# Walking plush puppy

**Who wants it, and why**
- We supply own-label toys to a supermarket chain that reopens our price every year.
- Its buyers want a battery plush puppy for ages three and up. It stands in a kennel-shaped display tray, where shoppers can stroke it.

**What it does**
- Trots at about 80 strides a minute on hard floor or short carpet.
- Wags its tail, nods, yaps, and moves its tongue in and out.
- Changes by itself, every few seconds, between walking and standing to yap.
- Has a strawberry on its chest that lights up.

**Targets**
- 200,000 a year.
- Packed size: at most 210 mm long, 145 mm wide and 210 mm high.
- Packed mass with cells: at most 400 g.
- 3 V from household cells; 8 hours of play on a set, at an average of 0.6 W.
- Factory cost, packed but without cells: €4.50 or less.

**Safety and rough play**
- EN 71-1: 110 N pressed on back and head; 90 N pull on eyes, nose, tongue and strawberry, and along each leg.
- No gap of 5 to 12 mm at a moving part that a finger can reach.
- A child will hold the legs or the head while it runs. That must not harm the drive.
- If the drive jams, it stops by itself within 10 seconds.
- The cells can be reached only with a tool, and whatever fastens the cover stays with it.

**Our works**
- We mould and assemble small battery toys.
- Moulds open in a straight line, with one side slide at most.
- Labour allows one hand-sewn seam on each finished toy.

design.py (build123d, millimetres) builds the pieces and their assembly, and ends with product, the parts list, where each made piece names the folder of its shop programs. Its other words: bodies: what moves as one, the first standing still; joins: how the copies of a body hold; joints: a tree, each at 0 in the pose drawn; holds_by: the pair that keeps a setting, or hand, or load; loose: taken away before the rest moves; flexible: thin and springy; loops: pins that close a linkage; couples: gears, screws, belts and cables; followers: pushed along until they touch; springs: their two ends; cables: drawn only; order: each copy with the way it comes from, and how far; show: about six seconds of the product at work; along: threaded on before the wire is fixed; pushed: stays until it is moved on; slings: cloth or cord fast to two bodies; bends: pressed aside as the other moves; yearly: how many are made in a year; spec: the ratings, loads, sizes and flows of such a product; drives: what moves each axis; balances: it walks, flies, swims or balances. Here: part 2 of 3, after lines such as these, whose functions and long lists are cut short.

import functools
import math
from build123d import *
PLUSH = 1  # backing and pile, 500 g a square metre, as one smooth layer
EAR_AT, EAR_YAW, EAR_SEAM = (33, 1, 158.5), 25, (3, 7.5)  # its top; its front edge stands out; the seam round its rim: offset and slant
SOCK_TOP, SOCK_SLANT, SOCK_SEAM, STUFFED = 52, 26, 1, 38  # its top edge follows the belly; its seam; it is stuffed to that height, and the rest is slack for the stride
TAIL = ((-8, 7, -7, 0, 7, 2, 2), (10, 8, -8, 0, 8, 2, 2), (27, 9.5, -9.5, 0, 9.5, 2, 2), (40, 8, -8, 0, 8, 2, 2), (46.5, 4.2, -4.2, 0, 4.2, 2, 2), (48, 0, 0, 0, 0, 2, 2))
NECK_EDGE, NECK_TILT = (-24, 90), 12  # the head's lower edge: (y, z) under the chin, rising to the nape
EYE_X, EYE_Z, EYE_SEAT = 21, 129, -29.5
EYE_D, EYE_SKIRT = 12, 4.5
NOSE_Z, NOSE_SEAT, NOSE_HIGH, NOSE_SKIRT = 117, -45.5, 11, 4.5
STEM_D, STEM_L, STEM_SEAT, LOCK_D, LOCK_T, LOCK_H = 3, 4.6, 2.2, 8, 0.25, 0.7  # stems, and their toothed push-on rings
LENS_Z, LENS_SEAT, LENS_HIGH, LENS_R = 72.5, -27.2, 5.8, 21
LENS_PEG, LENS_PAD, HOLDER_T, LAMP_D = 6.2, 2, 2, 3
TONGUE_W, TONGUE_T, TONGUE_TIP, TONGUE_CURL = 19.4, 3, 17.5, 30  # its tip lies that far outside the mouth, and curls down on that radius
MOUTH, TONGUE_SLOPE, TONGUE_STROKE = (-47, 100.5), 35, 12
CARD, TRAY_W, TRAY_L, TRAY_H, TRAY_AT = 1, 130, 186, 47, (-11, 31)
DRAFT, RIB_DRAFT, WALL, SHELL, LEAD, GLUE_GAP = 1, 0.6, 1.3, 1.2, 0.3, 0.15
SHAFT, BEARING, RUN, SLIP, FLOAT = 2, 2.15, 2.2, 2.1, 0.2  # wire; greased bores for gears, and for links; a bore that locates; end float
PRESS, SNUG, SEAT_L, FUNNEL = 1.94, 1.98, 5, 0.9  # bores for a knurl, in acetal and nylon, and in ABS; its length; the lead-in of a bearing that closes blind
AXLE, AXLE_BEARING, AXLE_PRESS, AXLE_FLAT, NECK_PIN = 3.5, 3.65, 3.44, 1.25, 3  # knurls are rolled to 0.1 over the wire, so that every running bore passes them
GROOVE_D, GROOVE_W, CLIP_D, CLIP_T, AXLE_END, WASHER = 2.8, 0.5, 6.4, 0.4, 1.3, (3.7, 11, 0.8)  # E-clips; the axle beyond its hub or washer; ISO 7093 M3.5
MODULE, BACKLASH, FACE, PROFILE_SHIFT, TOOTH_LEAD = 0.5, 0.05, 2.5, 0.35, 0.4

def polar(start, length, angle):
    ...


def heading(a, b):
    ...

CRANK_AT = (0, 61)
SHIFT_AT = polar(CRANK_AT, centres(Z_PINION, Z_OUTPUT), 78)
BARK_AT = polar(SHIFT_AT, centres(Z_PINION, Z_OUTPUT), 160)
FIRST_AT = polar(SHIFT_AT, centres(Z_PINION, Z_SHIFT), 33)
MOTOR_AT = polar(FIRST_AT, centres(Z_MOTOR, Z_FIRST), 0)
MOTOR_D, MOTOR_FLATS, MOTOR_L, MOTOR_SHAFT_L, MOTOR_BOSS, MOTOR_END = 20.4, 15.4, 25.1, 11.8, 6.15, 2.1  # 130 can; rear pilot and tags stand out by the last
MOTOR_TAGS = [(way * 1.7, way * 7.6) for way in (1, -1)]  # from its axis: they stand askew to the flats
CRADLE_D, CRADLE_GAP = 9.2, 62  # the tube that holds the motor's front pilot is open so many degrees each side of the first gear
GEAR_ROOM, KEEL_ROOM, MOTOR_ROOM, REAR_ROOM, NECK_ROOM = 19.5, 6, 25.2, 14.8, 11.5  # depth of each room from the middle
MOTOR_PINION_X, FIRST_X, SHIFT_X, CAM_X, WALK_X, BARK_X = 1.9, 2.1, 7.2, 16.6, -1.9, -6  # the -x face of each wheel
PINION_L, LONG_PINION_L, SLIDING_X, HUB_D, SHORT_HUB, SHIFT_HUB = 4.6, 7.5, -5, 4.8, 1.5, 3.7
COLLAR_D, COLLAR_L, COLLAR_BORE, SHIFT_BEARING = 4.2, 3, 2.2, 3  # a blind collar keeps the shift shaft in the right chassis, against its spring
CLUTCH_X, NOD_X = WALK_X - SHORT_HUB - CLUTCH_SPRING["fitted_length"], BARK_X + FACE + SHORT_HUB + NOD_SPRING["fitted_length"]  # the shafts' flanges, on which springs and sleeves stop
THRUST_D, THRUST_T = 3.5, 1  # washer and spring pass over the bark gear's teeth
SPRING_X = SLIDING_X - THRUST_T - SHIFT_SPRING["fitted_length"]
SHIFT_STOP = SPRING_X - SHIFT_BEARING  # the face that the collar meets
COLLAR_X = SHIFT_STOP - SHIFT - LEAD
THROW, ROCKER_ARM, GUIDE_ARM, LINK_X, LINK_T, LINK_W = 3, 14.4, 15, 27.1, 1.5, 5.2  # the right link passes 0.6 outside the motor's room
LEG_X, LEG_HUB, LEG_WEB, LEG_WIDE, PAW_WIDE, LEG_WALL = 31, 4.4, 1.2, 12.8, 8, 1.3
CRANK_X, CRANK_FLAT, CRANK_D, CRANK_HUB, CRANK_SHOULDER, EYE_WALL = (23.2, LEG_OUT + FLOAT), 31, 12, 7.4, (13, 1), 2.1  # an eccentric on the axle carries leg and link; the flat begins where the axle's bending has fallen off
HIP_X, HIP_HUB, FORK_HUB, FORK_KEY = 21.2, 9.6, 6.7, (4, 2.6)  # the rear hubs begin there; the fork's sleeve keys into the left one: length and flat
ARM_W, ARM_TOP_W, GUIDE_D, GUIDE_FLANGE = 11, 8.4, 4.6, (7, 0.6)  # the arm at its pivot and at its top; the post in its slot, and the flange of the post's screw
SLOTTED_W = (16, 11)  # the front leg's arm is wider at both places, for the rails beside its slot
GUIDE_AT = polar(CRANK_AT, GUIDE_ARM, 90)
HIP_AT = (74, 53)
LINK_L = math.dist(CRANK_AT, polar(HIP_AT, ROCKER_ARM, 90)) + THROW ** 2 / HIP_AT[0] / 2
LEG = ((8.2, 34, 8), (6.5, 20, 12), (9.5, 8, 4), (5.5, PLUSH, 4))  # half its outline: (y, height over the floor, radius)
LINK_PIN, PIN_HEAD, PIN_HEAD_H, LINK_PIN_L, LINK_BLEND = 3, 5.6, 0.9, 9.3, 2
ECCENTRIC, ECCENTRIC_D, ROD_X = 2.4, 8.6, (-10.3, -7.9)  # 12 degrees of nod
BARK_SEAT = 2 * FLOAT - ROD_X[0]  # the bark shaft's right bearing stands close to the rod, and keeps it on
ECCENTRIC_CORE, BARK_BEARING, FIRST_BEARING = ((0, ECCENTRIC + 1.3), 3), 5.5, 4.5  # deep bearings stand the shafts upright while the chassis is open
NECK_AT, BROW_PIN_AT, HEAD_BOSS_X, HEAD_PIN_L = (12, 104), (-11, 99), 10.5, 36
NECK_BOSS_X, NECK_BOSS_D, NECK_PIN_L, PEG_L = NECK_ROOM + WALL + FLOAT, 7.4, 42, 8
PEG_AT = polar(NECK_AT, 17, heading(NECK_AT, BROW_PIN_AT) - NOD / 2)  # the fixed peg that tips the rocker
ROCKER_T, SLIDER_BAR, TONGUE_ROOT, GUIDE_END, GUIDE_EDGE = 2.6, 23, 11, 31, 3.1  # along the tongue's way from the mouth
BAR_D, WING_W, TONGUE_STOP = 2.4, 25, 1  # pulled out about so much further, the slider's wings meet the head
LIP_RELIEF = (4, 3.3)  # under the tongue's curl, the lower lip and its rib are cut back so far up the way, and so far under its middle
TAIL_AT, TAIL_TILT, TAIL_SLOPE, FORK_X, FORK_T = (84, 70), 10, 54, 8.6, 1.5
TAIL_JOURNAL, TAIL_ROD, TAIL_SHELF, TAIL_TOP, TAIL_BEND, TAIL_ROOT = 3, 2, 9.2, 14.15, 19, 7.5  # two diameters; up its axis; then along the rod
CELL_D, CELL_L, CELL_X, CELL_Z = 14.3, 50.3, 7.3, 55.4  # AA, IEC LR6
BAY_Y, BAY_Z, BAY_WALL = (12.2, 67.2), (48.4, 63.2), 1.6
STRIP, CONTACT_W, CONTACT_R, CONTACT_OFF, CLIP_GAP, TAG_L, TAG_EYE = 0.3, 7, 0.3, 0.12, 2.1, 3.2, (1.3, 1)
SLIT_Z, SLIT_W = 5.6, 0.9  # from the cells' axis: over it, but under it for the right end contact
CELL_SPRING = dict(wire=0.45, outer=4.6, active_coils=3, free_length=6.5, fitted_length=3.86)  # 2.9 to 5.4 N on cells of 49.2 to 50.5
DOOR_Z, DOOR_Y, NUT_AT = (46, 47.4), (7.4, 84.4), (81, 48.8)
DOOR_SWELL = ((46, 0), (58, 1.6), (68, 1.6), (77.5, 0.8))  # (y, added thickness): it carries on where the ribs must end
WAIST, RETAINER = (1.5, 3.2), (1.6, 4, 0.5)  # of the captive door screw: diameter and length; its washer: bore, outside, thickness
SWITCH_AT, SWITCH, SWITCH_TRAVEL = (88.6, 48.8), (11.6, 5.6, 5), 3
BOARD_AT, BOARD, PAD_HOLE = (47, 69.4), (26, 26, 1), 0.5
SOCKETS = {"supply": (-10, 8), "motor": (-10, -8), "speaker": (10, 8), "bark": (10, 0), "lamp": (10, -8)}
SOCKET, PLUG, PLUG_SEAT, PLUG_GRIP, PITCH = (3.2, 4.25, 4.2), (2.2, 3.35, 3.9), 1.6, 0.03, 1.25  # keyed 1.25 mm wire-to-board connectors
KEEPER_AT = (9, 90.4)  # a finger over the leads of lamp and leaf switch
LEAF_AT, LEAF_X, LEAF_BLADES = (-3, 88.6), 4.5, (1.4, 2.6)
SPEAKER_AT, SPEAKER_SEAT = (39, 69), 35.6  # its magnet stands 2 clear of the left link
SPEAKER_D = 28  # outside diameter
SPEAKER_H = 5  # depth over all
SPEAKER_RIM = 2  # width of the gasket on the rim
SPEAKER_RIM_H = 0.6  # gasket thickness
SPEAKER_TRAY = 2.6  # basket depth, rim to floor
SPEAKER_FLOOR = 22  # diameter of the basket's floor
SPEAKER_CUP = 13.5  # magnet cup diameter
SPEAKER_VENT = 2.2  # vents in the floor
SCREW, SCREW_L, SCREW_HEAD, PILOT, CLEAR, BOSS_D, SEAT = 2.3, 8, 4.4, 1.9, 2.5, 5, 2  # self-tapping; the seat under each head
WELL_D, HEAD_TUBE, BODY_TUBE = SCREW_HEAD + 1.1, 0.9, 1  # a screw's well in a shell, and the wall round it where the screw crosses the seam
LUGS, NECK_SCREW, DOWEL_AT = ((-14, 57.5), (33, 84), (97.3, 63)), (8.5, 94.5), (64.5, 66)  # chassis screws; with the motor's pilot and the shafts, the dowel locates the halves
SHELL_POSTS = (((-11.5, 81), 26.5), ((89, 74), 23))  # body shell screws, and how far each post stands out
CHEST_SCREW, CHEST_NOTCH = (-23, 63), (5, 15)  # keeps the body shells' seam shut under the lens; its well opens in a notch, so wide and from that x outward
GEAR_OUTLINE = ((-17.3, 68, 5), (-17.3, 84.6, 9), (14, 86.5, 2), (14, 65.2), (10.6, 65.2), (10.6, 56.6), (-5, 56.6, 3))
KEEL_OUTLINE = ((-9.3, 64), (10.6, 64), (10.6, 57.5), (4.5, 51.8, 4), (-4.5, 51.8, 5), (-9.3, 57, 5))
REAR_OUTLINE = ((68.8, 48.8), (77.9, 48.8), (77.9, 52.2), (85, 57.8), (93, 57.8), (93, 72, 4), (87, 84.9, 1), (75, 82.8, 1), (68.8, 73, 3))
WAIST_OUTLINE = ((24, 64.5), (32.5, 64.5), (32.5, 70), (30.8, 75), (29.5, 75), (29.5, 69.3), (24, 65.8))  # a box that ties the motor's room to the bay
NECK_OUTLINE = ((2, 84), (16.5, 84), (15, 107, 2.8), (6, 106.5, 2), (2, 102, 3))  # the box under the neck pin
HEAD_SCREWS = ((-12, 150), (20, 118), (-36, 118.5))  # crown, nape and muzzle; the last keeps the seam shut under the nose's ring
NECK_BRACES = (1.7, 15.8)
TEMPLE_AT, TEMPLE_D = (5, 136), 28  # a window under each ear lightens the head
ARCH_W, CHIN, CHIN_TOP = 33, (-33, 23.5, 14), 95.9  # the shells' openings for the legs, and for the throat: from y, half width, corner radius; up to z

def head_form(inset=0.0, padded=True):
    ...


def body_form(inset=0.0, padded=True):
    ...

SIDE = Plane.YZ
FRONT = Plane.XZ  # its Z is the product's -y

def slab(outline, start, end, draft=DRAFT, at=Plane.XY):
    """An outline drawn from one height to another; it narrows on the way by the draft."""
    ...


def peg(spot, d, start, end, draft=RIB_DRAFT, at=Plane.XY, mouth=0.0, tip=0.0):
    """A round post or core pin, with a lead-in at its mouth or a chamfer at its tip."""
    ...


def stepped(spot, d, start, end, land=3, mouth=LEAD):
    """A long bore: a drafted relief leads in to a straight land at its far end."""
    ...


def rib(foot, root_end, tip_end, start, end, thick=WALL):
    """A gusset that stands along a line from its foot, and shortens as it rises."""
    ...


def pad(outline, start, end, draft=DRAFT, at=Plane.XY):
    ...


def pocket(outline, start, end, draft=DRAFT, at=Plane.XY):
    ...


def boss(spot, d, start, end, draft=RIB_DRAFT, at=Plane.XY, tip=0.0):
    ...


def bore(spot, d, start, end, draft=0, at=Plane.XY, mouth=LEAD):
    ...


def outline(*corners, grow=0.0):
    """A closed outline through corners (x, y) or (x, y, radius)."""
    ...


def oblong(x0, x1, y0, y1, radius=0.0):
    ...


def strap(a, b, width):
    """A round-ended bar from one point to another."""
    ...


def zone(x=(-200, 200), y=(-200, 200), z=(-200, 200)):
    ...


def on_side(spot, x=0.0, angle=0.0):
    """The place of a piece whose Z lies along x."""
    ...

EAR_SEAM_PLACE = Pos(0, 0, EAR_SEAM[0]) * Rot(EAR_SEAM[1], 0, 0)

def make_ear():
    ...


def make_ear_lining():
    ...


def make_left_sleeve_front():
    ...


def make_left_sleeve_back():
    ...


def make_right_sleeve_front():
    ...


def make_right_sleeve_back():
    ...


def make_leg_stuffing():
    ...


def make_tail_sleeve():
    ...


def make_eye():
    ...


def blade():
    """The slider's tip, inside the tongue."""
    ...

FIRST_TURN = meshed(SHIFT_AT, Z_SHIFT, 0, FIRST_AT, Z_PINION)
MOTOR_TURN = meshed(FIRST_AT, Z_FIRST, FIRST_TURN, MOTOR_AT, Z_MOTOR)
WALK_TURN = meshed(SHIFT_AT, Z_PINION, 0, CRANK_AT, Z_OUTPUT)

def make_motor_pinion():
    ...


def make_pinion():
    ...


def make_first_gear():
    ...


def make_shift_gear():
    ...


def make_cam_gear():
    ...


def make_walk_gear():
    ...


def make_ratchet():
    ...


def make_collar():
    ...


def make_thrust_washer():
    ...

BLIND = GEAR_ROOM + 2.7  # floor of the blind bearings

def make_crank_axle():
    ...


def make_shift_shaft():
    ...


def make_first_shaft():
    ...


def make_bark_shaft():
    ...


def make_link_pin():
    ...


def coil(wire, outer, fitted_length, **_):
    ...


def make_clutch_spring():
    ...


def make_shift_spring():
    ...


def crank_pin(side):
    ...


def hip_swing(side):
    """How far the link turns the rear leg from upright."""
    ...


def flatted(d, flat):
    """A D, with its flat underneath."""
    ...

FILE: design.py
def make_crank():
    start, length, face = LINK_X - FLOAT / 2 - CRANK_SHOULDER[1] - CRANK_X[0], CRANK_X[1] - CRANK_X[0], LINK_X - FLOAT / 2 - CRANK_X[0]
    with BuildPart() as crank:
        boss((0, 0), CRANK_HUB, start, 0, DRAFT)
        boss((0, 0), CRANK_SHOULDER[0], start, face, 0)
        boss((0, THROW), CRANK_D, start, face, 0)
        boss((0, THROW), CRANK_D, face, length, 0.5, tip=LEAD)
        for way in (1, -1):
            bore((way * 2.2, THROW + 1.6), 3.4, length, face + 0.4, RIB_DRAFT, mouth=0)  # core-outs
        bore((0, 0), AXLE_PRESS, 0, CRANK_FLAT - CRANK_X[0])
        pocket(flatted(AXLE_PRESS, AXLE_FLAT), CRANK_FLAT - CRANK_X[0], length, 0)
    return crank.part


LINK_EYES = ((0, CRANK_D + FLOAT, CRANK_D + 3.6), (LINK_L, LINK_PIN + FLOAT, LINK_PIN + 4))  # place, bore, outside


def make_side_link():
    with BuildPart() as link:
        with BuildSketch() as blank:
            add(oblong(0, LINK_L, -LINK_W / 2, LINK_W / 2))
            for x, inside, outside in LINK_EYES:
                with Locations((x, 0)):
                    Circle(outside / 2)
                    Circle(inside / 2, mode=Mode.SUBTRACT)
            fillet([corner for corner in blank.vertices() if abs(abs(corner.Y) - LINK_W / 2) < 0.01], LINK_BLEND)
        extrude(amount=LINK_T)
    return link.part


def leg_outline(pivot, top, grow=0.0):
    """From the sole up to top, seen from a pivot at that height."""
    half = [(LEG[0][0], top), *[(y, z + CARD - pivot, r) for y, z, r in LEG]]
    return outline(*half, *[(-y, *rest) for y, *rest in half[::-1]], grow=grow)


def leg_taper(pivot):
    """The flanges narrow toward the sole, as the bending falls off."""
    half = ((CARD - pivot, PAW_WIDE / 2), (CARD + LEG[0][1] - pivot, LEG_WIDE / 2), (100, LEG_WIDE / 2))
    return slab(outline(*half, *[(y, -z) for y, z in half[::-1]]), -20, 20, 0, SIDE)


def both_ways(shape, half):
    """An outline drawn to both sides of the parting plane, with draft."""
    with BuildPart() as part:
        extrude(shape, half, dir=(0, 0, 1))
        draft(part.faces().filter_by(Plane.XY, reverse=True), Plane.XY, DRAFT)
        mirror(about=Plane.XY)
    return part.part


def leg(pivot, top, cored):
    """A webbed leg with its paw, the same before and behind. It is cored out from that far under its pivot, and has a third flange in the thigh.
    A paw bears 90 N along the leg and 70 N across it: 3.7 N m on a front axle is 880 MPa, and 30 to 40 MPa in eye and thigh."""
    with BuildPart() as part:
        add(both_ways(leg_outline(pivot, top), LEG_WIDE / 2))
        for way in (1, -1):
            pocket(leg_outline(pivot, LEG_WALL - cored, -LEG_WALL), way * LEG_WIDE / 2, way * LEG_WEB / 2)
            add(rib((0, 1 - cored), (0, -cored - 22), (0, -cored - 10), 0, way * LEG_WIDE / 2, 1.8))
        add(leg_taper(pivot), mode=Mode.INTERSECT)
    return part.part


def arm(top, root=ARM_W, tip=ARM_TOP_W):
    end = ARM_TOP_W / 2
    face = outline((root / 2, -1), (root / 2, 6, 10), (tip / 2, top + end, end - 0.4), (-tip / 2, top + end, end - 0.4), (-root / 2, 6, 10), (-root / 2, -1))
    return both_ways(face, LEG_HUB / 2)


def front_leg_holes():
    """The slot that rides on the chassis's post, and the eye for the crank."""
    slot = strap((0, GUIDE_ARM - THROW - FLOAT), (0, GUIDE_ARM + THROW + FLOAT), GUIDE_D + 0.25)
    return [slab(slot, -LEG_HUB / 2, LEG_HUB / 2, RIB_DRAFT), peg((0, 0), CRANK_D + 0.12, -LEG_HUB / 2, LEG_WIDE / 2, 0.5, mouth=LEAD)]


def make_front_leg():
    eye, clear = CRANK_D / 2 + EYE_WALL, CRANK_SHOULDER[0] / 2 + THROW + 0.5
    with BuildPart() as front:  # its Z points outward
        add(leg(CRANK_AT[1] - THROW, 0, clear + 1.5))
        for way in (1, -1):
            pocket(oblong(*sorted((way * 1.6, way * 5.6)), -clear - 3, -4), LEG_WIDE / 2, LEG_WEB / 2)  # three thick flanges under the eye
        for way in (1, -1):
            boss((0, 0), 2 * eye + 0.4, 0, way * LEG_WIDE / 2, DRAFT)
        add(arm(GUIDE_ARM + THROW, *SLOTTED_W))
        pocket(outline((20, -LEG_HUB / 2), (-clear, -LEG_HUB / 2), (-clear - 4, -LEG_WIDE / 2), (-clear - 4, -10), (20, -10)), -20, 20, 0, SIDE)  # room for link and crank
        add(front_leg_holes(), mode=Mode.SUBTRACT)
    return front.part


def fork_key():
    return flatted(FORK_HUB - 0.3, FORK_KEY[1])


def rear_leg(keyed):
    start, pin_end = HIP_X - LEG_X, LINK_X - FLOAT + LINK_PIN_L - LEG_X
    with BuildPart() as rear:  # its Z points outward
        add(leg(HIP_AT[1], -2, HIP_HUB / 2 + 0.5))
        boss((0, 0), HIP_HUB + 0.3, 0, start, DRAFT)
        boss((0, 0), HIP_HUB + 0.3, 0, LEG_WIDE / 2, DRAFT)
        add(arm(ROCKER_ARM))
        boss((0, ROCKER_ARM), ARM_TOP_W - 1.2, 0, pin_end, DRAFT)
        for end in (start, LEG_WIDE / 2):
            bore((0, 0), AXLE + 0.1 + 2 * abs(end) * math.tan(math.radians(0.55)), end, 0, 0.55)  # drafted from the parting, where it is 0.1 over the axle
        bore((0, ROCKER_ARM), LINK_PIN + SNUG - SHAFT, -LEG_HUB / 2, pin_end)
        if keyed:
            pocket(fork_key(), start, start + FORK_KEY[0], 0.55)  # it tightens as it goes home
    return rear.part


def make_left_rear_leg():
    return rear_leg(True)


def make_right_rear_leg():
    return rear_leg(False)


def make_tail_fork():
    reach, shoulder = (TAIL_AT[0] - HIP_AT[0], TAIL_AT[1] - HIP_AT[1]), HIP_X - FORK_X + FORK_T / 2
    low, high = polar(reach, -3.6, 90 + TAIL_TILT), polar(reach, 3.4, 90 + TAIL_TILT)
    with BuildPart() as fork:  # its sleeve is the left journal, and its D sets it to the leg
        pad(strap((0, 0), polar(low, -1, 90 + TAIL_TILT), 4.4), 0, FORK_T, 0)
        pad(strap(low, high, 6), 0, FORK_T, 0)
        boss((0, 0), FORK_HUB, 0, shoulder, 0.5)
        pad(Rot(0, 0, hip_swing(1)) * fork_key(), shoulder, shoulder + FORK_KEY[0], 0)
        add(peg((0, 0), FORK_HUB - 0.2, shoulder, shoulder + FORK_KEY[0], 0, tip=0.4) + zone(z=(0, shoulder)), mode=Mode.INTERSECT)
        pocket(strap(low, high, 3.1), 0, FORK_T, 0)
        add(stepped((0, 0), AXLE_PRESS, 0, shoulder + FORK_KEY[0], SEAT_L), mode=Mode.SUBTRACT)
    return fork.part


def turned(profile, start, angle):
    """A turned shape of (along, radius) points that lies in the XY plane."""
    face = Face(Wire.make_polygon([(s, r, 0) for s, r in [(profile[0][0], 0), *profile, (profile[-1][0], 0)]]))
    return Solid.revolve(face, 360, Axis.X).moved(Pos(*start, 0) * Rot(0, 0, angle) * Rot(-90, 0, 0))


def make_tail_lever():
    r, rod, bend = TAIL_JOURNAL / 2, TAIL_ROD / 2, polar((0, 0), TAIL_BEND, 90 + TAIL_TILT)
    low, high = TAIL_SHELF + SHELL + FLOAT, TAIL_TOP - FLOAT
    discs = [p for s, big in ((10, TAIL[1][1] - PLUSH), (40, TAIL[3][1] - PLUSH)) for p in ((s - 1, rod), (s - 0.6, big), (s + 0.6, big), (s + 1, rod))]
    with BuildPart() as lever:
        add(turned([(-2, r), (low, r), (low, 2.2), (high, 2.2), (high, r), (TAIL_BEND, r)], (0, 0), 90 + TAIL_TILT))
        add(turned([(-TAIL_ROOT, r), (0, rod), *discs, (44.5, rod)], polar(bend, TAIL_ROOT, TAIL_SLOPE), TAIL_SLOPE))  # the rod bends away from a hand; two discs carry the sleeve
        with Locations(bend):
            Sphere(r + 0.4)
        add(zone(y=(-10, -1.7)), mode=Mode.SUBTRACT)  # land for the gate
        boss((0, 0), 2.3, 0, FORK_X + 3, tip=LEAD)  # the arm that the fork swings
    return lever.part


# ---------------------------------------------------------------- neck and tongue
ECCENTRIC_AT = polar(BARK_AT, ECCENTRIC, -90)
BAR_AT = polar(MOUTH, SLIDER_BAR, TONGUE_SLOPE)


def seen_from(origin, spot):
    return spot[0] - origin[0], spot[1] - origin[1]


def make_neck_rod():
    top, thick = seen_from(ECCENTRIC_AT, BROW_PIN_AT), ROD_X[1] - ROD_X[0]
    hub = -ROCKER_T / 2 - FLOAT - ROD_X[0]
    with BuildPart() as rod:
        boss((0, 0), ECCENTRIC_D + 3.4, 0, thick, 0)
        pad(strap((0, 0), top, 4.6), 0, thick, 0)
        pad(strap((-1, 13.5), (4.6, 13.5), 2), 0, thick, 0)  # toe that closes the leaf switch
        boss(top, HUB_D + 0.6, 0, hub)
        bore((0, 0), ECCENTRIC_D + 0.2, 0, thick, mouth=0.2)
        bore(top, RUN, 0, hub)
    return rod.part


def make_tongue_rocker():
    bar, short = seen_from(BROW_PIN_AT, BAR_AT), seen_from(BROW_PIN_AT, PEG_AT)
    long, back = heading((0, 0), bar), heading((0, 0), short)
    with BuildPart() as rocker:  # the peg's 3.4 mm become the tongue's 11.3
        pad(strap((0, 0), polar(bar, 1, long), 5.8), 0, ROCKER_T, 0)
        pad(strap((0, 0), polar(short, 0.4, back), 6), 0, ROCKER_T, 0)
        boss((0, 0), HUB_D + 0.4, 0, HEAD_BOSS_X - FLOAT + ROCKER_T / 2)
        pocket(strap(polar(bar, -1.4, long), polar(bar, 0.9, long), BAR_D + FLOAT), 0, ROCKER_T, 0)
        pocket(strap(polar(short, -0.7, back), polar(short, 0.5, back), RUN), 0, ROCKER_T, 0)
        bore((0, 0), RUN, 0, HEAD_BOSS_X - FLOAT + ROCKER_T / 2)
    return rocker.part


def make_tongue_slider():
    start, gap, end, inner, rail, half = TONGUE_ROOT, SLIDER_BAR - 5.7, SLIDER_BAR + 8, ROCKER_T / 2 + 0.25, GUIDE_EDGE - FLOAT, TONGUE_T / 2
    with BuildPart() as slider:  # open to the left, so that the rocker drops on to its pin
        for way in (1, -1):
            pad(outline((WING_W / 2, start, 0.5), (WING_W / 2, gap, 1), (-inner, gap), (-inner, end), (-6, end, 1.5), (-6, gap + 4), (-WING_W / 2, gap, 1), (-WING_W / 2, start, 0.5)), 0, way * half, 0)
            pad(oblong(-rail, rail, start + 1, gap - 0.5, 1), way * half, way * (half + 0.6), 0)  # runs between the guide ribs
            pad(oblong(-rail, -inner, gap + 1, end - 0.5), way * half, way * (half + 0.6), 0)
        add(blade())
        pocket(oblong(-1.6, 1.6, start + 2.2, gap - 1.8, 0.5), -half - 1, half + 1, 0)  # core-out
        boss((SLIDER_BAR, 0), BAR_D, -inner - 0.5, inner, 0, SIDE, LEAD)
    return slider.part


# ---------------------------------------------------------------- chassis
def can_outline(grow=0.0):
    with BuildSketch() as can:
        Circle(MOTOR_D / 2 + grow)
        Rectangle(MOTOR_FLATS + 2 * grow, 2 * MOTOR_D, mode=Mode.INTERSECT)
    return can.sketch


def board_slot():
    (y, z), half = BOARD_AT, BOARD[1] / 2
    return oblong(y - half - 0.25, y + half + 0.25, z - 0.15, z + BOARD[2] + 0.25)


def chassis_rooms(side):
    """Each room of a half: its outline, the outline of its wall, its depth and its draft."""
    can = [Pos(MOTOR_AT) * can_outline(grow) for grow in (0.4, 0.4 + WALL)]
    channel = [strap(FIRST_AT, MOTOR_AT, 4.6 + 2 * grow) for grow in (0, WALL)]
    motor = MOTOR_ROOM if side < 0 else GEAR_ROOM
    (y, z), (long, wide, high), (by, bz), half = SWITCH_AT, SWITCH, BOARD_AT, BOARD[1] / 2
    walled = lambda corners: (outline(*corners), outline(*corners, grow=WALL))
    return [(*walled(GEAR_OUTLINE), GEAR_ROOM, DRAFT), (*walled(KEEL_OUTLINE), KEEL_ROOM, DRAFT), (*can, motor, RIB_DRAFT), (*channel, motor, RIB_DRAFT),
            (oblong(*BAY_Y, BAY_Z[0] - 5, BAY_Z[1]), oblong(BAY_Y[0] - BAY_WALL, BAY_Y[1] + BAY_WALL, BAY_Z[0], BAY_Z[1] + WALL), REAR_ROOM, RIB_DRAFT),
            (outline(*REAR_OUTLINE), outline(*REAR_OUTLINE, grow=WALL), REAR_ROOM, RIB_DRAFT), (*walled(NECK_OUTLINE), NECK_ROOM, RIB_DRAFT),
            (outline(*WAIST_OUTLINE), outline((14, 63.5), (33.8, 63.5), (33.8, 70.4), (31.7, 76.3), (14, 76.3)), REAR_ROOM, RIB_DRAFT),
            (oblong(y - wide / 2 - 0.1, y + wide / 2 + 0.1, z, z + high + 0.1), oblong(y - wide / 2 - 0.1 - WALL, y + wide / 2 + 0.1 + WALL, DOOR_Z[1], z + high + 3.4), long / 2 + 0.1, RIB_DRAFT),
            (board_slot(), oblong(by - half - WALL - 0.2, by + half + WALL + 0.2, BAY_Z[1] + 1, bz + BOARD[2] + WALL + 0.2), BOARD[0] / 2 + 0.1, RIB_DRAFT)]


def along_tail(s0, s1, front, rear):
    """An oblong that leans with the tail's axis."""
    return Pos(TAIL_AT) * Rot(0, 0, TAIL_TILT) * oblong(-front, rear, s0, s1)


def chassis_hollows(side):
    """All that is open toward the other half."""
    (y, z), (by, bz), half = SWITCH_AT, BOARD_AT, BOARD[1] / 2
    board = BOARD[0] / 2 + 0.1 + (WALL + 0.1 if side > 0 else 0)  # its slot is open to the left
    slit = lambda wall, up: (oblong(wall - 1, wall + BAY_WALL + 1, CELL_Z + up * SLIT_Z - SLIT_W / 2, CELL_Z + up * SLIT_Z + SLIT_W / 2), CELL_X + CONTACT_W / 2 + 0.1)
    hollows = [slab(room, 0, depth, draft) for room, _, depth, draft in chassis_rooms(side)]
    notches = [(oblong(by - half + 1, by + half - 1, BAY_Z[1] + WALL + 0.2, bz + 5), board), (board_slot(), board),
               slit(BAY_Y[0] - BAY_WALL, 1), slit(BAY_Y[1], side),  # for the contacts
               (oblong(NUT_AT[0] - 2.35, NUT_AT[0] + 2.35, NUT_AT[1], NUT_AT[1] + 1.7), 2.05),  # ISO 4032 M2
               (oblong(y - 1.5, y + 1.5, z - 3, z + 1), SWITCH_TRAVEL / 2 + 1.7), (oblong(y - 1.2, y + 1.2, z + 4, z + 11), 4.6),  # lever and tags of the switch
               (oblong(66, 72, 71, 75), 2.4)]  # for the leads
    if side < 0:
        notches += [(oblong(-13.8, -0.4, 80, 90), -ROD_X[0] + 0.4), (oblong(PEG_AT[0] - 4, NECK_OUTLINE[0][0] - WALL - 0.1, 92, 108), ROCKER_T / 2 + FLOAT)]  # for the neck rod, and for the rocker
    return hollows + [slab(shape, 0, depth, RIB_DRAFT) for shape, depth in notches]


def chassis_bores(side):
    """Bearings and holes that are cored from inside."""
    motor = MOTOR_ROOM if side < 0 else GEAR_ROOM
    bores = [peg(CRANK_AT, AXLE_BEARING, GEAR_ROOM, CRANK_X[0], 0, mouth=0.5), peg(NECK_AT, NECK_PIN + 0.15, NECK_ROOM - 3, NECK_BOSS_X, 0, mouth=LEAD), peg(GUIDE_AT, CLEAR + 0.3, GEAR_ROOM, CRANK_X[0])]
    bores += [peg(lug, PILOT if side > 0 else CLEAR, 0, 8 if side > 0 else SEAT, mouth=LEAD) for lug in (*LUGS, NECK_SCREW)]
    bores += [turned([(TAIL_SHELF - 1, TAIL_JOURNAL / 2 + 0.1), (TAIL_BEND, TAIL_JOURNAL / 2 + 0.1)], TAIL_AT, 90 + TAIL_TILT), turned([(-2, 1.15), (3.8, 1.15)], NUT_AT, 90)]
    if side > 0:
        return bores + [*(peg(spot, BEARING, GEAR_ROOM, BLIND, 0, mouth=FUNNEL) for spot in (SHIFT_AT, BARK_AT, FIRST_AT)), peg(HIP_AT, FORK_HUB + 0.05, REAR_ROOM, HIP_X, 0.5), peg(DOWEL_AT, SLIP, 0, 4, 0, mouth=LEAD)]
    ends = ((SHIFT_AT, -SPRING_X, -SHIFT_STOP), (BARK_AT, BARK_SEAT, BARK_SEAT + BARK_BEARING + FLOAT), (FIRST_AT, motor, motor + FIRST_BEARING + FLOAT))
    return bores + [*(peg(spot, BEARING, start, end, 0, mouth=FLOAT) for spot, start, end in ends), peg(HIP_AT, AXLE_BEARING, REAR_ROOM, HIP_X, 0, mouth=LEAD), peg(PEG_AT, SNUG, ROCKER_T / 2 + FLOAT, PEG_L - ROCKER_T / 2 - FLOAT, 0, mouth=LEAD),
                    peg(MOTOR_AT, MOTOR_BOSS + 0.1, motor, motor + 2, 0, mouth=LEAD), *(peg((MOTOR_AT[0] + y, MOTOR_AT[1] + z), 3, motor, motor + 2, 0) for y, z in MOTOR_TAGS)]


def chassis_wells(side):
    """What is cored from outside: the neck screw's boss, and on the right the well for the collar."""
    if side > 0:
        return [peg(NECK_SCREW, CLEAR + 0.3, NECK_BOSS_X, SCREW_L + 1.2)]
    return [peg(NECK_SCREW, SCREW_HEAD + 1.1, NECK_BOSS_X, SEAT), peg(SHIFT_AT, COLLAR_D + 0.5, GEAR_ROOM + WALL, -SHIFT_STOP)]


def motor_cradle():
    """It bears on the motor's face and goes round its pilot."""
    with BuildPart() as cradle:
        boss(MOTOR_AT, CRADLE_D, GEAR_ROOM + 0.5, 0.05)
        bore(MOTOR_AT, MOTOR_BOSS + 0.1, 0.05, GEAR_ROOM + 0.5, RIB_DRAFT, mouth=0.2)
        pocket(outline(polar(MOTOR_AT, 0.3, 0), polar(MOTOR_AT, 12, 180 - CRADLE_GAP), polar(MOTOR_AT, 12, 180 + CRADLE_GAP)), 0, GEAR_ROOM + 0.5, RIB_DRAFT)
    return cradle.part


def chassis(side):
    motor = MOTOR_ROOM if side < 0 else GEAR_ROOM
    with BuildPart() as half:
        for _, wall, depth, draft in chassis_rooms(side):
            pad(wall, 0, depth + WALL, draft)
        pad(oblong(77, 85, DOOR_Z[1], 56), 0, 3.4)  # round the door's nut
        pad(outline((5.2, 52.5), (5.2, DOOR_Z[0] - 1.6), (9.8, DOOR_Z[0] - 1.6), (9.8, DOOR_Z[0] - 0.1), (6.8, DOOR_Z[0] - 0.1), (6.8, 53.5)), 0, KEEL_ROOM, RIB_DRAFT)  # hook for the door's front edge
        for lug, root in zip(LUGS, ((-10, 62), (29, 82), (93.5, 63))):
            boss(lug, BOSS_D, 0, SCREW_L - SEAT + 1 if side > 0 else SEAT)
            pad(strap(lug, root, 3), 0, SEAT)
        boss(DOWEL_AT, BOSS_D - 0.6, 0, SEAT + 1)
        if side > 0:
            boss(BARK_AT, BOSS_D, GEAR_ROOM, BLIND + 1)
            boss(FIRST_AT, BOSS_D, GEAR_ROOM, BLIND + 1)
            boss(SHIFT_AT, BOSS_D, GEAR_ROOM, BLIND)
            boss(KEEPER_AT, 2.2, NECK_ROOM, GEAR_ROOM, tip=LEAD)
            pad(oblong(LEAF_AT[0] - 2.5, NECK_OUTLINE[0][0] - 1, LEAF_AT[1] - 2.5, LEAF_AT[1] + 0.06), 0, LEAF_X + 6.5, RIB_DRAFT)  # seat of the leaf switch
        else:
            boss(FIRST_AT, BOSS_D - 0.4, motor, motor + FIRST_BEARING + FLOAT + 1)
            boss(PEG_AT, BOSS_D + 0.2, 0, PEG_L - FLOAT)  # the rocker's peg, on a bracket
            pad(outline(polar(PEG_AT, 2, 90), polar(PEG_AT, 2, -90), (1.2, 95), (2.4, 104.5)), 0, 4)
        boss(CRANK_AT, AXLE + 5, GEAR_ROOM, CRANK_X[0] - FLOAT)
        for length, angle in ((15, 150), (10, 20)):
            add(rib(CRANK_AT, polar(CRANK_AT, length, angle), polar(CRANK_AT, 5, angle), GEAR_ROOM + 1, CRANK_X[0] - 2 * FLOAT))
        boss(HIP_AT, HIP_HUB if side > 0 else AXLE + 4, REAR_ROOM, HIP_X - FLOAT)
        add(rib(HIP_AT, polar(HIP_AT, 13, 118), polar(HIP_AT, 5, 118), REAR_ROOM + 1, HIP_X - 2 * FLOAT))  # to the bay's end wall
        boss(GUIDE_AT, GUIDE_D + 1, GEAR_ROOM, LEG_X - LEG_HUB / 2 - FLOAT)
        boss(GUIDE_AT, GUIDE_D, LEG_X - LEG_HUB / 2 - FLOAT, LEG_X + LEG_HUB / 2 + FLOAT, tip=FLOAT)
        for length, angle in ((10, 90), (12.5, 5), (13, 170)):  # their tips back the leg's arm
            add(rib(GUIDE_AT, polar(GUIDE_AT, length, angle), polar(GUIDE_AT, 4.5, angle), GEAR_ROOM + 1, LEG_X - LEG_HUB / 2 - FLOAT))
        for y in NECK_BRACES:  # brace the neck's box to the side walls
            add(rib((y, 86), (y, 97), (y, 87.5), NECK_ROOM + 0.5, GEAR_ROOM + WALL))
        for spot, out in SHELL_POSTS:
            boss(spot, BOSS_D, GEAR_ROOM if spot[0] < 0 else REAR_ROOM, out, tip=LEAD)
        add(chassis_hollows(side), mode=Mode.SUBTRACT)
        pad(along_tail(TAIL_SHELF - 0.1, TAIL_SHELF + SHELL, 11.2, 7.9), REAR_ROOM + 0.5, 0, 0.5)  # the tail's lower bearing
        pad(oblong(NECK_OUTLINE[0][0] - 1.5, NECK_OUTLINE[0][0] + 0.1, 80.8, 86.5), GEAR_ROOM + 0.5, 0, 0.5)  # carries the neck's box to the side wall
        boss(NECK_AT, NECK_BOSS_D, NECK_ROOM + 0.5, NECK_ROOM - 3)
        if side > 0:
            boss(NECK_SCREW, BOSS_D + 0.3, NECK_ROOM + 0.5, 0)
            add(motor_cradle())
        else:
            boss(NECK_SCREW, SCREW_HEAD + 3.6, NECK_ROOM + 0.5, 0)
            boss(BARK_AT, BOSS_D + 1, GEAR_ROOM + 0.5, BARK_SEAT)
            pad(oblong(BARK_AT[0] - 0.6, BARK_AT[0] + 0.6, BARK_AT[1], GEAR_OUTLINE[1][1] + 1), GEAR_ROOM + 0.5, BARK_SEAT + 0.5, RIB_DRAFT)  # takes the rod's thrust to the roof
            boss(SHIFT_AT, COLLAR_D + 3, GEAR_ROOM + 0.5, -SPRING_X)  # seat of the shift spring
            boss(DOWEL_AT, SHAFT, 0, -SEAT, 0, tip=LEAD)
        add(chassis_bores(side) + chassis_wells(side), mode=Mode.SUBTRACT)
        bore(GUIDE_AT, PILOT, LEG_X + LEG_HUB / 2 + FLOAT, LEG_X + LEG_HUB / 2 - SCREW_L - 0.8, RIB_DRAFT)
        for spot, out in SHELL_POSTS:
            bore(spot, PILOT, out, out - SCREW_L + SEAT - 1, RIB_DRAFT)
    return half.part


def handed(shape, side):
    return shape if side > 0 else shape.mirror(Plane.XY)


def make_left_chassis():
    return chassis(1)


def make_right_chassis():
    with BuildPart() as half:
        add(handed(chassis(-1), -1))
    return half.part


def make_battery_door():
    half, thick = REAR_ROOM - 0.3, DOOR_Z[1] - DOOR_Z[0]
    with BuildPart() as door:
        pad(oblong(-half, half, *DOOR_Y, 2.5), thick, -2)
        pocket(outline((0, 0), *[(y, -more) for y, more in DOOR_SWELL], (100, -DOOR_SWELL[-1][1]), (100, -3), (0, -3)), -20, 20, 0, SIDE)
        for x in (0.6 - half, 0, half - 0.6):
            pad(oblong(x - 0.55, x + 0.55, BAY_Y[0] + 1, BAY_Y[1] - 4), thick, thick + 4)  # stiffen it against the cells in a fall
        for y in (BAY_Y[0] + 12, BAY_Y[1] - 12):
            pad(oblong(-half + 0.2, half - 0.2, y - 0.5, y + 0.5), thick, CELL_Z - CELL_D / 2 - 0.1 - DOOR_Z[0])  # ribs under the cells
        bore((0, NUT_AT[0]), 2.3, thick, -2, mouth=0)
        bore((0, NUT_AT[0]), RETAINER[1] + 0.3, thick, thick - RETAINER[2] - FLOAT, mouth=0)  # for the washer that keeps the screw
    return door.part


# Each contact is a U that slides into a slit of an end wall. X runs across, Y into the bay from the wall's face, Z up from the cell's axis.
def contact_path():
    """The corners of the strip's middle line, from the tag through the wall to the end of the plate."""
    face = CONTACT_OFF + STRIP / 2
    return [(face - CLIP_GAP - STRIP, SLIT_Z - TAG_L), (face - CLIP_GAP - STRIP, SLIT_Z), (face, SLIT_Z), (face, -CONTACT_W / 2)]


def contact(start, end):
    with BuildPart() as strip:
        with BuildSketch(SIDE.offset(start)):
            with BuildLine():
                FilletPolyline(*contact_path(), radius=CONTACT_R + STRIP / 2)
            trace(line_width=STRIP)
        extrude(amount=end - start)
    return strip.part


def make_end_contact():
    with BuildPart() as end:  # its tag reaches to the other chassis half, which shuts it in
        add(contact(-CONTACT_W / 2, CELL_X - 0.1))
        add(zone((CONTACT_W / 2, 10), (CONTACT_OFF - CLIP_GAP / 2, 5)), mode=Mode.SUBTRACT)
        add(peg((0, SLIT_Z - TAG_L + TAG_EYE[0]), TAG_EYE[1], 1, 3, 0, FRONT), mode=Mode.SUBTRACT)  # eye for the lead
    return end.part

def make_bridge_contact():
    with BuildPart() as bridge:  # puts the cells in series
        add(contact(-CELL_X - CONTACT_W / 2, CELL_X + CONTACT_W / 2))
    return bridge.part


def make_cell_spring():
    return coil(**CELL_SPRING)


# ---------------------------------------------------------------- shells
def shell_form(form, inset):
    """A form under the plush, as seen from the side."""
    return form(PLUSH + inset, False).moved(SIDE.location.inverse())


def screw_well(spot, floor):
    return peg(spot, WELL_D, 45, floor, RIB_DRAFT)


def seam_screw(spot, side, wall):
    """A shell's share of a screw across the seam: its tube and boss, its hole, and its well."""
    floor = SCREW_L if side > 0 else SEAT
    return [peg(spot, WELL_D + 2 * wall, 45, max(floor - SHELL - 0.8, 0)), peg(spot, BOSS_D, floor, 0)], [peg(spot, PILOT if side > 0 else CLEAR, 0, floor, mouth=LEAD)], [screw_well(spot, floor)]


def body_shell_parts(side):
    """What is added inside, what is cut from inside, and what from outside."""
    back = LENS_SEAT + LENS_PAD
    added = [slab(oblong(-40, back + 0.27, LENS_Z - 12, LENS_Z + 12), 35, 0, RIB_DRAFT)]  # the lens's seat
    inner = [slab(oblong(-45, LENS_SEAT + 0.12, LENS_Z - 10.6, LENS_Z + 9.6), 0, 12.8, RIB_DRAFT), slab(oblong(-45, back + 3, LENS_Z - 1.8, LENS_Z + 1.8), 0, LENS_PEG + 1.7, RIB_DRAFT),
             slab(oblong(-9, 96, 35, 58), 0, 17.5), slab(oblong(-16, 25, -19, 19, 12), -80, -110, 0, FRONT), slab(oblong(77.5, 96, 85, 110), 0, 8)]  # belly, neck, tail
    outer = [slab(oblong(y - ARCH_W / 2, y + ARCH_W / 2, 30, top, 11), 50, 17) for y, top in ((CRANK_AT[0], 66), (HIP_AT[0], 60))]  # leg arches
    for spot, out in SHELL_POSTS:
        added.append(peg(spot, SCREW_HEAD + 3.6, 45, out - 1))
        inner += [peg(spot, BOSS_D + 0.1, out - 1, out, 0, mouth=LEAD), peg(spot, CLEAR, out, out + SEAT, 0)]
        outer.append(screw_well(spot, out + SEAT))
    for shapes, more in zip((added, inner, outer), seam_screw(CHEST_SCREW, side, BODY_TUBE)):
        shapes += more
    outer.append(slab(Pos(CHEST_SCREW) * oblong(-6, 0, -CHEST_NOTCH[0] / 2, CHEST_NOTCH[0] / 2), 45, CHEST_NOTCH[1], RIB_DRAFT))
    if side > 0:
        added.append(peg(SPEAKER_AT, SPEAKER_D + 2.6, 45, SPEAKER_SEAT - 2) - peg(SPEAKER_AT, SPEAKER_D - SPEAKER_RIM, SPEAKER_SEAT - 3, 46))
        inner.append(peg(SPEAKER_AT, SPEAKER_D + 0.2, SPEAKER_SEAT - 2, SPEAKER_SEAT, 0, mouth=LEAD))
        outer += [peg(polar(SPEAKER_AT, r, 360 * k / n), 3, 45, SPEAKER_SEAT + 1, 0) for r, n in ((0, 1), (4.6, 6), (9.6, 15)) for k in range(n)]  # grille
    return added, inner, outer


def along_tongue(s0, s1, half):
    return Pos(MOUTH) * Rot(0, 0, TONGUE_SLOPE) * oblong(s0, s1, -half, half)


def head_shell_parts(side):
    way, eye = TONGUE_T / 2 + 0.15, EYE_D / 2 + 0.5
    guide = [slab(Pos(polar((0, 0), up * (way + 0.7), TONGUE_SLOPE + 90)) * along_tongue(-6, GUIDE_END, 0.85), 36, GUIDE_EDGE, 0.55) for up in (1, -1)]
    added = [*guide, slab(oblong(-60, NOSE_SEAT + STEM_SEAT + 0.28, NOSE_Z - 8, NOSE_Z + 8), 30, 0, RIB_DRAFT),  # the nose's seat
             slab(oblong(-50, EYE_SEAT + STEM_SEAT + 0.12, EYE_Z - eye - 1.6, EYE_Z + eye + 1.6), 36, EYE_X - eye - SHELL, RIB_DRAFT)]  # the eye's socket
    added.append(slab(along_tongue(TONGUE_ROOT - TONGUE_STOP - 1.8, TONGUE_ROOT - TONGUE_STOP, way + 0.5), 36, TONGUE_W / 2 + 0.4, 0.55))  # stops the slider
    rim = lambda y: NECK_EDGE[1] + 1.5 + (y - NECK_EDGE[0]) * math.tan(math.radians(NECK_TILT))
    mouth = Pos(MOUTH) * Rot(0, 0, TONGUE_SLOPE) * outline((-8, way + 0.15), (6, way + 0.15), (6, -way - 0.15), (LIP_RELIEF[0], -way - 0.15), (LIP_RELIEF[0], -LIP_RELIEF[1]), (-8, -LIP_RELIEF[1]))
    inner = [slab(outline((CHIN[0], 70), (45, 70), (45, rim(45)), (CHIN[0], rim(CHIN[0]))), 0, 40, RIB_DRAFT), slab(mouth, 0, TONGUE_W / 2 + 0.3, RIB_DRAFT),  # neck, mouth
             slab(oblong(CHIN[0], 0, -CHIN[1], CHIN[1], CHIN[2]), -80, -CHIN_TOP, 0, FRONT),  # a square edge under the chin
             slab(along_tongue(6, GUIDE_END + 1, way + 0.6), GUIDE_EDGE - 0.1, GUIDE_EDGE + 1.3, 30),  # leads the slider in between its ribs
             slab(oblong(-60, NOSE_SEAT + 0.08, NOSE_Z - 6.5, NOSE_Z + 6.5), 0, 8.8, RIB_DRAFT), turned([(-1, STEM_D / 2 + 0.05), (3, STEM_D / 2 + 0.05)], (NOSE_SEAT, NOSE_Z), 0)]
    outer = [slab(oblong(-50, EYE_SEAT + 0.15, EYE_Z - eye - 0.3, EYE_Z + eye + 0.3), 36, EYE_X - eye, RIB_DRAFT), peg(TEMPLE_AT, TEMPLE_D, 45, 20)]
    for spot, d, wall, start, length in ((NECK_AT, NECK_PIN, 2, NECK_BOSS_X, NECK_PIN_L), (BROW_PIN_AT, SHAFT, 1.8, HEAD_BOSS_X, HEAD_PIN_L)):
        added.append(peg(spot, d + 2 * wall + 0.75, 36, start, DRAFT))
        inner.append(stepped(spot, d + SLIP - SHAFT, start, length / 2 + 0.3, mouth=FUNNEL) if side > 0 else peg(spot, d + SNUG - SHAFT, start, length / 2, 0, mouth=0.5))
        outer.append(peg(spot, d + 1, 36, length / 2 + 1.5))
    webs = ((NECK_AT, HEAD_SCREWS[1], HEAD_SCREWS[1]), (NECK_AT, BROW_PIN_AT, BROW_PIN_AT), *[(BROW_PIN_AT, polar(BROW_PIN_AT, 22, way), polar(BROW_PIN_AT, 3.5, way)) for way in (80, 170)])
    added += [rib(*web, 36, NECK_BOSS_X + 0.5, 0.9) for web in webs]  # carry the pins' bosses to the skull
    for spot in HEAD_SCREWS:
        for shapes, more in zip((added, inner, outer), seam_screw(spot, side, HEAD_TUBE)):
            shapes += more
    return added, inner, outer


def eye_hole():
    """Cored by a slide."""
    return peg((0, 0), STEM_D + 0.3, -40, 3, 0).moved(Pos(EYE_SEAT, EYE_Z, EYE_X) * Rot(0, 90, 0))


def shell(form, wall, parts, side, *holes):
    added, inner, outer = parts(side)
    with BuildPart() as half:
        add(added)
        add(shell_form(form, SHELL / 2), mode=Mode.INTERSECT)
        add(shell_form(form, 0) - shell_form(form, wall))
        add(zone(z=(0, 100)), mode=Mode.INTERSECT)
        for cutter in (*inner, *outer, *holes):
            add(cutter, mode=Mode.SUBTRACT)
    with BuildPart() as piece:
        add(handed(half.part, side))
    return piece.part


def make_left_body_shell():
    return shell(body_form, WALL, body_shell_parts, 1)


def make_right_body_shell():
    return shell(body_form, WALL, body_shell_parts, -1)


def make_left_head_shell():
    return shell(head_form, SHELL, head_shell_parts, 1, eye_hole())


def make_right_head_shell():
    return shell(head_form, SHELL, head_shell_parts, -1, eye_hole())


def make_sound_board():
    with BuildPart() as board:
        with BuildSketch():
            Rectangle(*BOARD[:2])
            with Locations(*SOCKETS.values()):
                with GridLocations(0, PITCH, 1, 2):
                    Circle(PAD_HOLE / 2, mode=Mode.SUBTRACT)
        extrude(amount=BOARD[2])
    return board.part


# ---------------------------------------------------------------- bought parts
def make_motor():
    with BuildPart() as motor:
        pad(can_outline(), 0, -MOTOR_L, 0)
        fillet(motor.faces().sort_by(Axis.Z)[-1].edges(), 0.8)
        boss((0, 0), MOTOR_BOSS, 0, 1.6, 0, tip=LEAD)
        boss((0, 0), MOTOR_BOSS, -MOTOR_L, -MOTOR_L - MOTOR_END, 0, tip=LEAD)
        with Locations(*[(*tag, -MOTOR_L - MOTOR_END / 2) for tag in MOTOR_TAGS]):
            Box(2, 0.4, MOTOR_END)  # solder tags
        bore((0, 0), SHAFT + 0.04, 1.6, -MOTOR_L, mouth=0)
        for y in (6.2, -6.2):
            bore((0, y), 1.6, 0, -1.5, mouth=0)
    return motor.part


def make_motor_shaft():
    with BuildPart() as shaft:
        boss((0, 0), SHAFT, -MOTOR_L + 0.1, MOTOR_SHAFT_L, 0, tip=0.2)
    return shaft.part


def make_cell():
    with BuildPart() as cell:
        Cylinder(CELL_D / 2, CELL_L - 1.2, align=(Align.CENTER, Align.CENTER, Align.MIN))
        fillet(cell.edges().filter_by(GeomType.CIRCLE), 0.5)
        boss((0, 0), 5.1, CELL_L - 1.2, CELL_L, 0)
    return cell.part


def make_switch():
    with BuildPart() as switch:  # its lever points to -Z
        Box(*SWITCH, align=(Align.CENTER, Align.CENTER, Align.MIN))
        Box(SWITCH_TRAVEL + 2.7, 2.6, 3, mode=Mode.SUBTRACT)
        with Locations(*[(x, 0, SWITCH[2] + 2) for x in (-3.4, 0, 3.4)]):
            Box(1.4, 0.4, 4)  # solder tags
    return switch.part


def make_switch_lever():
    with BuildPart() as lever:
        with Locations((0, 0, 1.45)):
            Box(2.5, 2.4, 5.5, align=(Align.CENTER, Align.CENTER, Align.MAX))
    return lever.part


def make_leaf_switch():
    with BuildPart() as base:
        with Locations((0, 3, 0)):
            Box(5, 6, 4, align=(Align.CENTER, Align.CENTER, Align.MIN))
        with Locations((1.3, 7, 2), (-1.3, 7, 2)):
            Box(1.4, 2, 0.3)  # solder tags
    return base.part


def make_leaf_blade():
    with BuildPart() as blade:
        with Locations((0, -7.5, 0)):
            Box(2.4, 15, 0.15)
    return blade.part


def make_lamp():
    with BuildPart() as lamp:
        boss((0, 0), 3.8, 0, 1, 0)
        boss((0, 0), LAMP_D, 1, 5.2, 0)
        fillet(lamp.edges().group_by(Axis.Z)[-1], 1.45)
        with Locations((1.25, 0, -1.5), (-1.25, 0, -1.5)):
            Box(0.5, 0.5, 3)
    return lamp.part


def make_speaker_basket():
    a, b, g = SPEAKER_D / 2 - SPEAKER_RIM - 0.8, SPEAKER_FLOOR / 2, -SPEAKER_RIM_H
    with BuildPart() as basket:
        with BuildSketch(Plane.XZ):  # 0.5 mm sheet, pressed to a tray with a flat rim
            with BuildLine():
                Polyline((0, -SPEAKER_TRAY), (b, -SPEAKER_TRAY), (a, g), (SPEAKER_D / 2, g), (SPEAKER_D / 2, g - 0.5), (a + 0.5, g - 0.5), (b + 0.4, -SPEAKER_TRAY - 0.5), (0, -SPEAKER_TRAY - 0.5), close=True)
            make_face()
        revolve(axis=Axis.Z)
        with PolarLocations((SPEAKER_CUP + SPEAKER_FLOOR) / 4, 6):
            Cylinder(SPEAKER_VENT / 2, 100, mode=Mode.SUBTRACT)
        with Locations((0, 0, -SPEAKER_H)):
            Cylinder(SPEAKER_CUP / 2, SPEAKER_H - SPEAKER_TRAY, align=(Align.CENTER, Align.CENTER, Align.MIN))  # the magnet in its cup
        fillet(basket.edges().group_by(Axis.Z)[0], 0.5)
    return basket.part


def make_speaker_cone():
    a, g, c = SPEAKER_D / 2 - SPEAKER_RIM, -SPEAKER_RIM_H, SPEAKER_CUP * 0.36
    roll, low = 0.07 * SPEAKER_D, -SPEAKER_TRAY + 0.6
    with BuildPart() as cone:
        with BuildSketch(Plane.XZ):  # rim, roll, cone and dome: one curve drawn twice, 0.25 mm apart
            with BuildLine():
                for up in (0, 0.25):
                    Line((a - 0.02, g + up), (a - 0.8, g + up))
                    ThreePointArc((a - 0.8, g + up), (a - 0.8 - roll / 2, g + up + 0.1 * roll), (a - 0.8 - roll, g + up))
                    Line((a - 0.8 - roll, g + up), (c, low + up))
                    ThreePointArc((c, low + up), (c / 2, low + up + 0.19 * c), (0, low + up + 0.25 * c))
                Line((a - 0.02, g), (a - 0.02, g + 0.25))
                Line((0, low + 0.25 * c), (0, low + 0.25 * c + 0.25))
            make_face()
        revolve(axis=Axis.Z)
    return cone.part


def make_speaker_gasket():
    with BuildPart() as gasket:
        Cylinder(SPEAKER_D / 2, SPEAKER_RIM_H, align=(Align.CENTER, Align.CENTER, Align.MAX))
        Cylinder(SPEAKER_D / 2 - SPEAKER_RIM, SPEAKER_RIM_H, align=(Align.CENTER, Align.CENTER, Align.MAX), mode=Mode.SUBTRACT)
    return gasket.part


def make_speaker_terminals():
    wide = (SPEAKER_FLOOR - SPEAKER_CUP) / 2 - 0.6
    with BuildPart() as terminals:
        with Locations((0, -(SPEAKER_FLOOR + SPEAKER_CUP) / 4, -SPEAKER_TRAY - 0.5)):
            Box(SPEAKER_CUP * 0.38, wide, 0.6, align=(Align.CENTER, Align.CENTER, Align.MAX))
        with Locations((-SPEAKER_CUP * 0.1, -(SPEAKER_FLOOR + SPEAKER_CUP) / 4, -SPEAKER_TRAY - 1.1), (SPEAKER_CUP * 0.1, -(SPEAKER_FLOOR + SPEAKER_CUP) / 4, -SPEAKER_TRAY - 1.1)):
            Cylinder(min(wide, SPEAKER_CUP * 0.2) * 0.4, 0.2, align=(Align.CENTER, Align.CENTER, Align.MAX))  # solder
    return terminals.part


def make_lock_washer():
    rim, tooth = LOCK_D / 2 - 1.1, STEM_D / 2 - 0.03
    with BuildPart() as washer:  # its four teeth bite into the stem
        with BuildSketch(Plane.XZ):
            Polygon((rim, 0), (LOCK_D / 2, 0), (LOCK_D / 2, LOCK_T), (rim, LOCK_T), (tooth, LOCK_H + LOCK_T), (tooth, LOCK_H), align=None)
        revolve(axis=Axis.Z)
        Box(2 * rim - 0.2, 0.6, 3, mode=Mode.SUBTRACT)
        Box(0.6, 2 * rim - 0.2, 3, mode=Mode.SUBTRACT)
    return washer.part


def pan_screw(d, length, head, high, point):
    with BuildPart() as screw:
        boss((0, 0), head, 0, high, 0)
        fillet(screw.edges().group_by(Axis.Z)[-1], 0.75)
        boss((0, 0), d, 0, -length, 0, tip=point)
        with Locations((0, 0, high)):
            Box(0.5, d, 1.8, mode=Mode.SUBTRACT)
            Box(d, 0.5, 1.8, mode=Mode.SUBTRACT)
    return screw.part


def make_screw():
    return pan_screw(SCREW, SCREW_L, SCREW_HEAD, 1.9, 0.9)


def make_guide_screw():
    with BuildPart() as screw:
        add(pan_screw(SCREW, SCREW_L, SCREW_HEAD, 2, 0.9))
        boss((0, 0), GUIDE_FLANGE[0], 0, GUIDE_FLANGE[1], 0)
    return screw.part


def make_door_screw():
    with BuildPart() as screw:
        add(pan_screw(2, 6, 4, 1.6, 0.24))
        bore((0, 0), 3, 0, -WAIST[1], mouth=0)
        boss((0, 0), WAIST[0], 0, -WAIST[1], 0)
    return screw.part


def ring(inside, outside, thick):
    with BuildPart() as washer:
        boss((0, 0), outside, 0, thick, 0)
        bore((0, 0), inside, 0, thick, mouth=0)
    return washer.part


def make_screw_retainer():
    return ring(*RETAINER)


def make_leg_washer():
    return ring(*WASHER)


def make_axle_clip():
    with BuildPart() as clip:  # open toward -X
        add(ring(GROOVE_D, CLIP_D, CLIP_T))
        pocket(outline((0, 1.2), (-1.2, 1.2), (-CLIP_D / 2, 1.9), (-CLIP_D / 2, -1.9), (-1.2, -1.2), (0, -1.2)), 0, CLIP_T, 0)
    return clip.part


def plug_body(less=0.0):
    with BuildPart() as body:
        Box(PLUG[0] - less, PLUG[1] - less, PLUG[2], align=(Align.CENTER, Align.CENTER, Align.MIN))
        with Locations((SOCKET[0] / 4, 0, 0)):
            Box(SOCKET[0] / 2, 1, PLUG[2], align=(Align.CENTER, Align.CENTER, Align.MIN))  # key
    return body.part


def make_plug():
    with BuildPart() as plug:
        add(plug_body())
        for y in (PITCH / 2, -PITCH / 2):
            bore((0, y), 1, PLUG[2], 0, mouth=0)  # for the crimps
    return plug.part


def make_socket():
    with BuildPart() as socket:
        Box(*SOCKET, align=(Align.CENTER, Align.CENTER, Align.MIN))
        with Locations((0, 0, PLUG_SEAT)):
            add(plug_body(PLUG_GRIP), mode=Mode.SUBTRACT)
        for y in (PITCH / 2, -PITCH / 2):
            boss((0, y), PAD_HOLE - 0.1, 0, -BOARD[2] - 1.2, 0)
    return socket.part


def make_door_nut():
    with BuildPart() as nut:
        with BuildSketch():
            RegularPolygon(2, 6, major_radius=False, rotation=30)
            Circle(1, mode=Mode.SUBTRACT)
        extrude(amount=1.6)
    return nut.part


# ---------------------------------------------------------------- assembly
FLIP = Rot(180, 0, 0)
SIDES = (1, -1)
PLATE_Y = (BAY_Y[0] + CONTACT_OFF + STRIP, BAY_Y[1] - CONTACT_OFF - STRIP)
LAMP_Y = LENS_SEAT + LENS_PAD + HOLDER_T + 1
TAIL_AXIS = (0, *polar((0, 0), 1, 90 + TAIL_TILT))
TONGUE_WAY = (0, *polar((0, 0), 1, TONGUE_SLOPE))


def outward(spot, x, side):
    """The place of a piece whose Z points away from the middle."""
    return on_side(spot, side * x) * (FLIP if side < 0 else Pos())


def leg_place(spot, side, swing=0.0):
    """The place of a leg: upright, with its Z pointing outward."""
    return on_side(spot, side * LEG_X, swing) * Rot(0, 90 - 90 * side, 0)


def facing(x, y, z):
    """The place of a piece whose Z points forward."""
    return Pos(x, y, z) * Rot(90, 0, 0)


def sole_place(side, pivot, length, swing=0.0):
    return Pos(side * LEG_X, *pivot) * Rot(swing, 0, 0) * Pos(0, 0, CARD - length) * Rot(90, 0, 0)


def sleeve_places(side):
    return [sole * Pos(0, SOCK_TOP, SOCK_SEAM) * Rot(0, 0, side * SOCK_SLANT) for sole in SOLES[side]]


def ear_place(side):
    hanging = Plane((0, 0, 0), x_dir=(0, -1, 0), z_dir=(1, 0, 0)).location
    return Pos(side * EAR_AT[0], *EAR_AT[1:]) * Rot(0, 0, 90 + side * (EAR_YAW - 90)) * hanging * EAR_SEAM_PLACE


def socket_at(name, up=0.0):
    return SOCKETS[name][0], BOARD_AT[0] + SOCKETS[name][1], BOARD_AT[1] + BOARD[2] + up


SOLES = {side: (sole_place(side, crank_pin(side), CRANK_AT[1] - THROW), sole_place(side, HIP_AT, HIP_AT[1], hip_swing(side))) for side in SIDES}  # front, rear
TAIL_PLACE = Pos(0, *polar(polar(TAIL_AT, TAIL_BEND, 90 + TAIL_TILT), TAIL_ROOT, TAIL_SLOPE)) * Rot(TAIL_SLOPE, 0, 0)


if __name__ == "__main__":
    pinion, crank, link, front_leg, link_pin_, guide_screw, leg_washer, clip = make_pinion(), make_crank(), make_side_link(), make_front_leg(), make_link_pin(), make_guide_screw(), make_leg_washer(), make_axle_clip()
    screw, cell, end_contact, eye, washer, leaf, socket, plug = make_screw(), make_cell(), make_end_contact(), make_eye(), make_lock_washer(), make_leaf_blade(), make_socket(), make_plug()
    left_front, left_back, right_front, right_back = make_left_sleeve_front(), make_left_sleeve_back(), make_right_sleeve_front(), make_right_sleeve_back()
    ear, lining, tail_half, stuffing, cell_spring = make_ear(), make_ear_lining(), make_tail_sleeve(), make_leg_stuffing(), make_cell_spring()
    speaker, leaf_place = on_side(SPEAKER_AT, SPEAKER_SEAT, 180), Pos(LEAF_X, *LEAF_AT) * Rot(0, 0, -90)
    assembly = Compound(children=[
        SIDE.location * make_right_chassis(),  # Right chassis-1
        SIDE.location * make_left_chassis(),  # Left chassis-1
        on_side(MOTOR_AT) * make_motor(),  # Motor-1
        on_side(MOTOR_AT) * make_motor_shaft(),  # Motor shaft-1
        on_side(MOTOR_AT, MOTOR_PINION_X, MOTOR_TURN) * make_motor_pinion(),  # Motor pinion-1
        on_side(FIRST_AT) * make_first_shaft(),  # First shaft-1
        on_side(FIRST_AT, FIRST_X, FIRST_TURN) * make_first_gear(),  # First gear-1
        on_side(FIRST_AT, GEAR_ROOM - FLOAT - PINION_L, FIRST_TURN) * pinion,  # Pinion-1
        on_side(SHIFT_AT) * make_shift_shaft(),  # Shift shaft-1
        on_side(SHIFT_AT, SHIFT_X) * make_shift_gear(),  # Shift gear-1
        on_side(SHIFT_AT, SLIDING_X) * pinion,  # Pinion-2
        on_side(SHIFT_AT, CAM_X) * make_cam_gear(),  # Cam gear-1
        on_side(SHIFT_AT, SLIDING_X - THRUST_T) * make_thrust_washer(),  # Thrust washer-1
        on_side(SHIFT_AT, SPRING_X) * make_shift_spring(),  # Shift spring-1
        on_side(CRANK_AT) * make_crank_axle(),  # Crank axle-1
        on_side(CRANK_AT, WALK_X, WALK_TURN) * make_walk_gear(),  # Walk gear-1
        on_side(CRANK_AT, WALK_X + FACE, WALK_TURN) * make_ratchet(),  # Ratchet-1
        on_side(CRANK_AT, CLUTCH_X) * make_clutch_spring(),  # Clutch spring-1
        outward(SHIFT_AT, -COLLAR_X, -1) * make_collar(),  # Collar-1
        on_side(BARK_AT) * make_bark_shaft(),  # Bark shaft-1
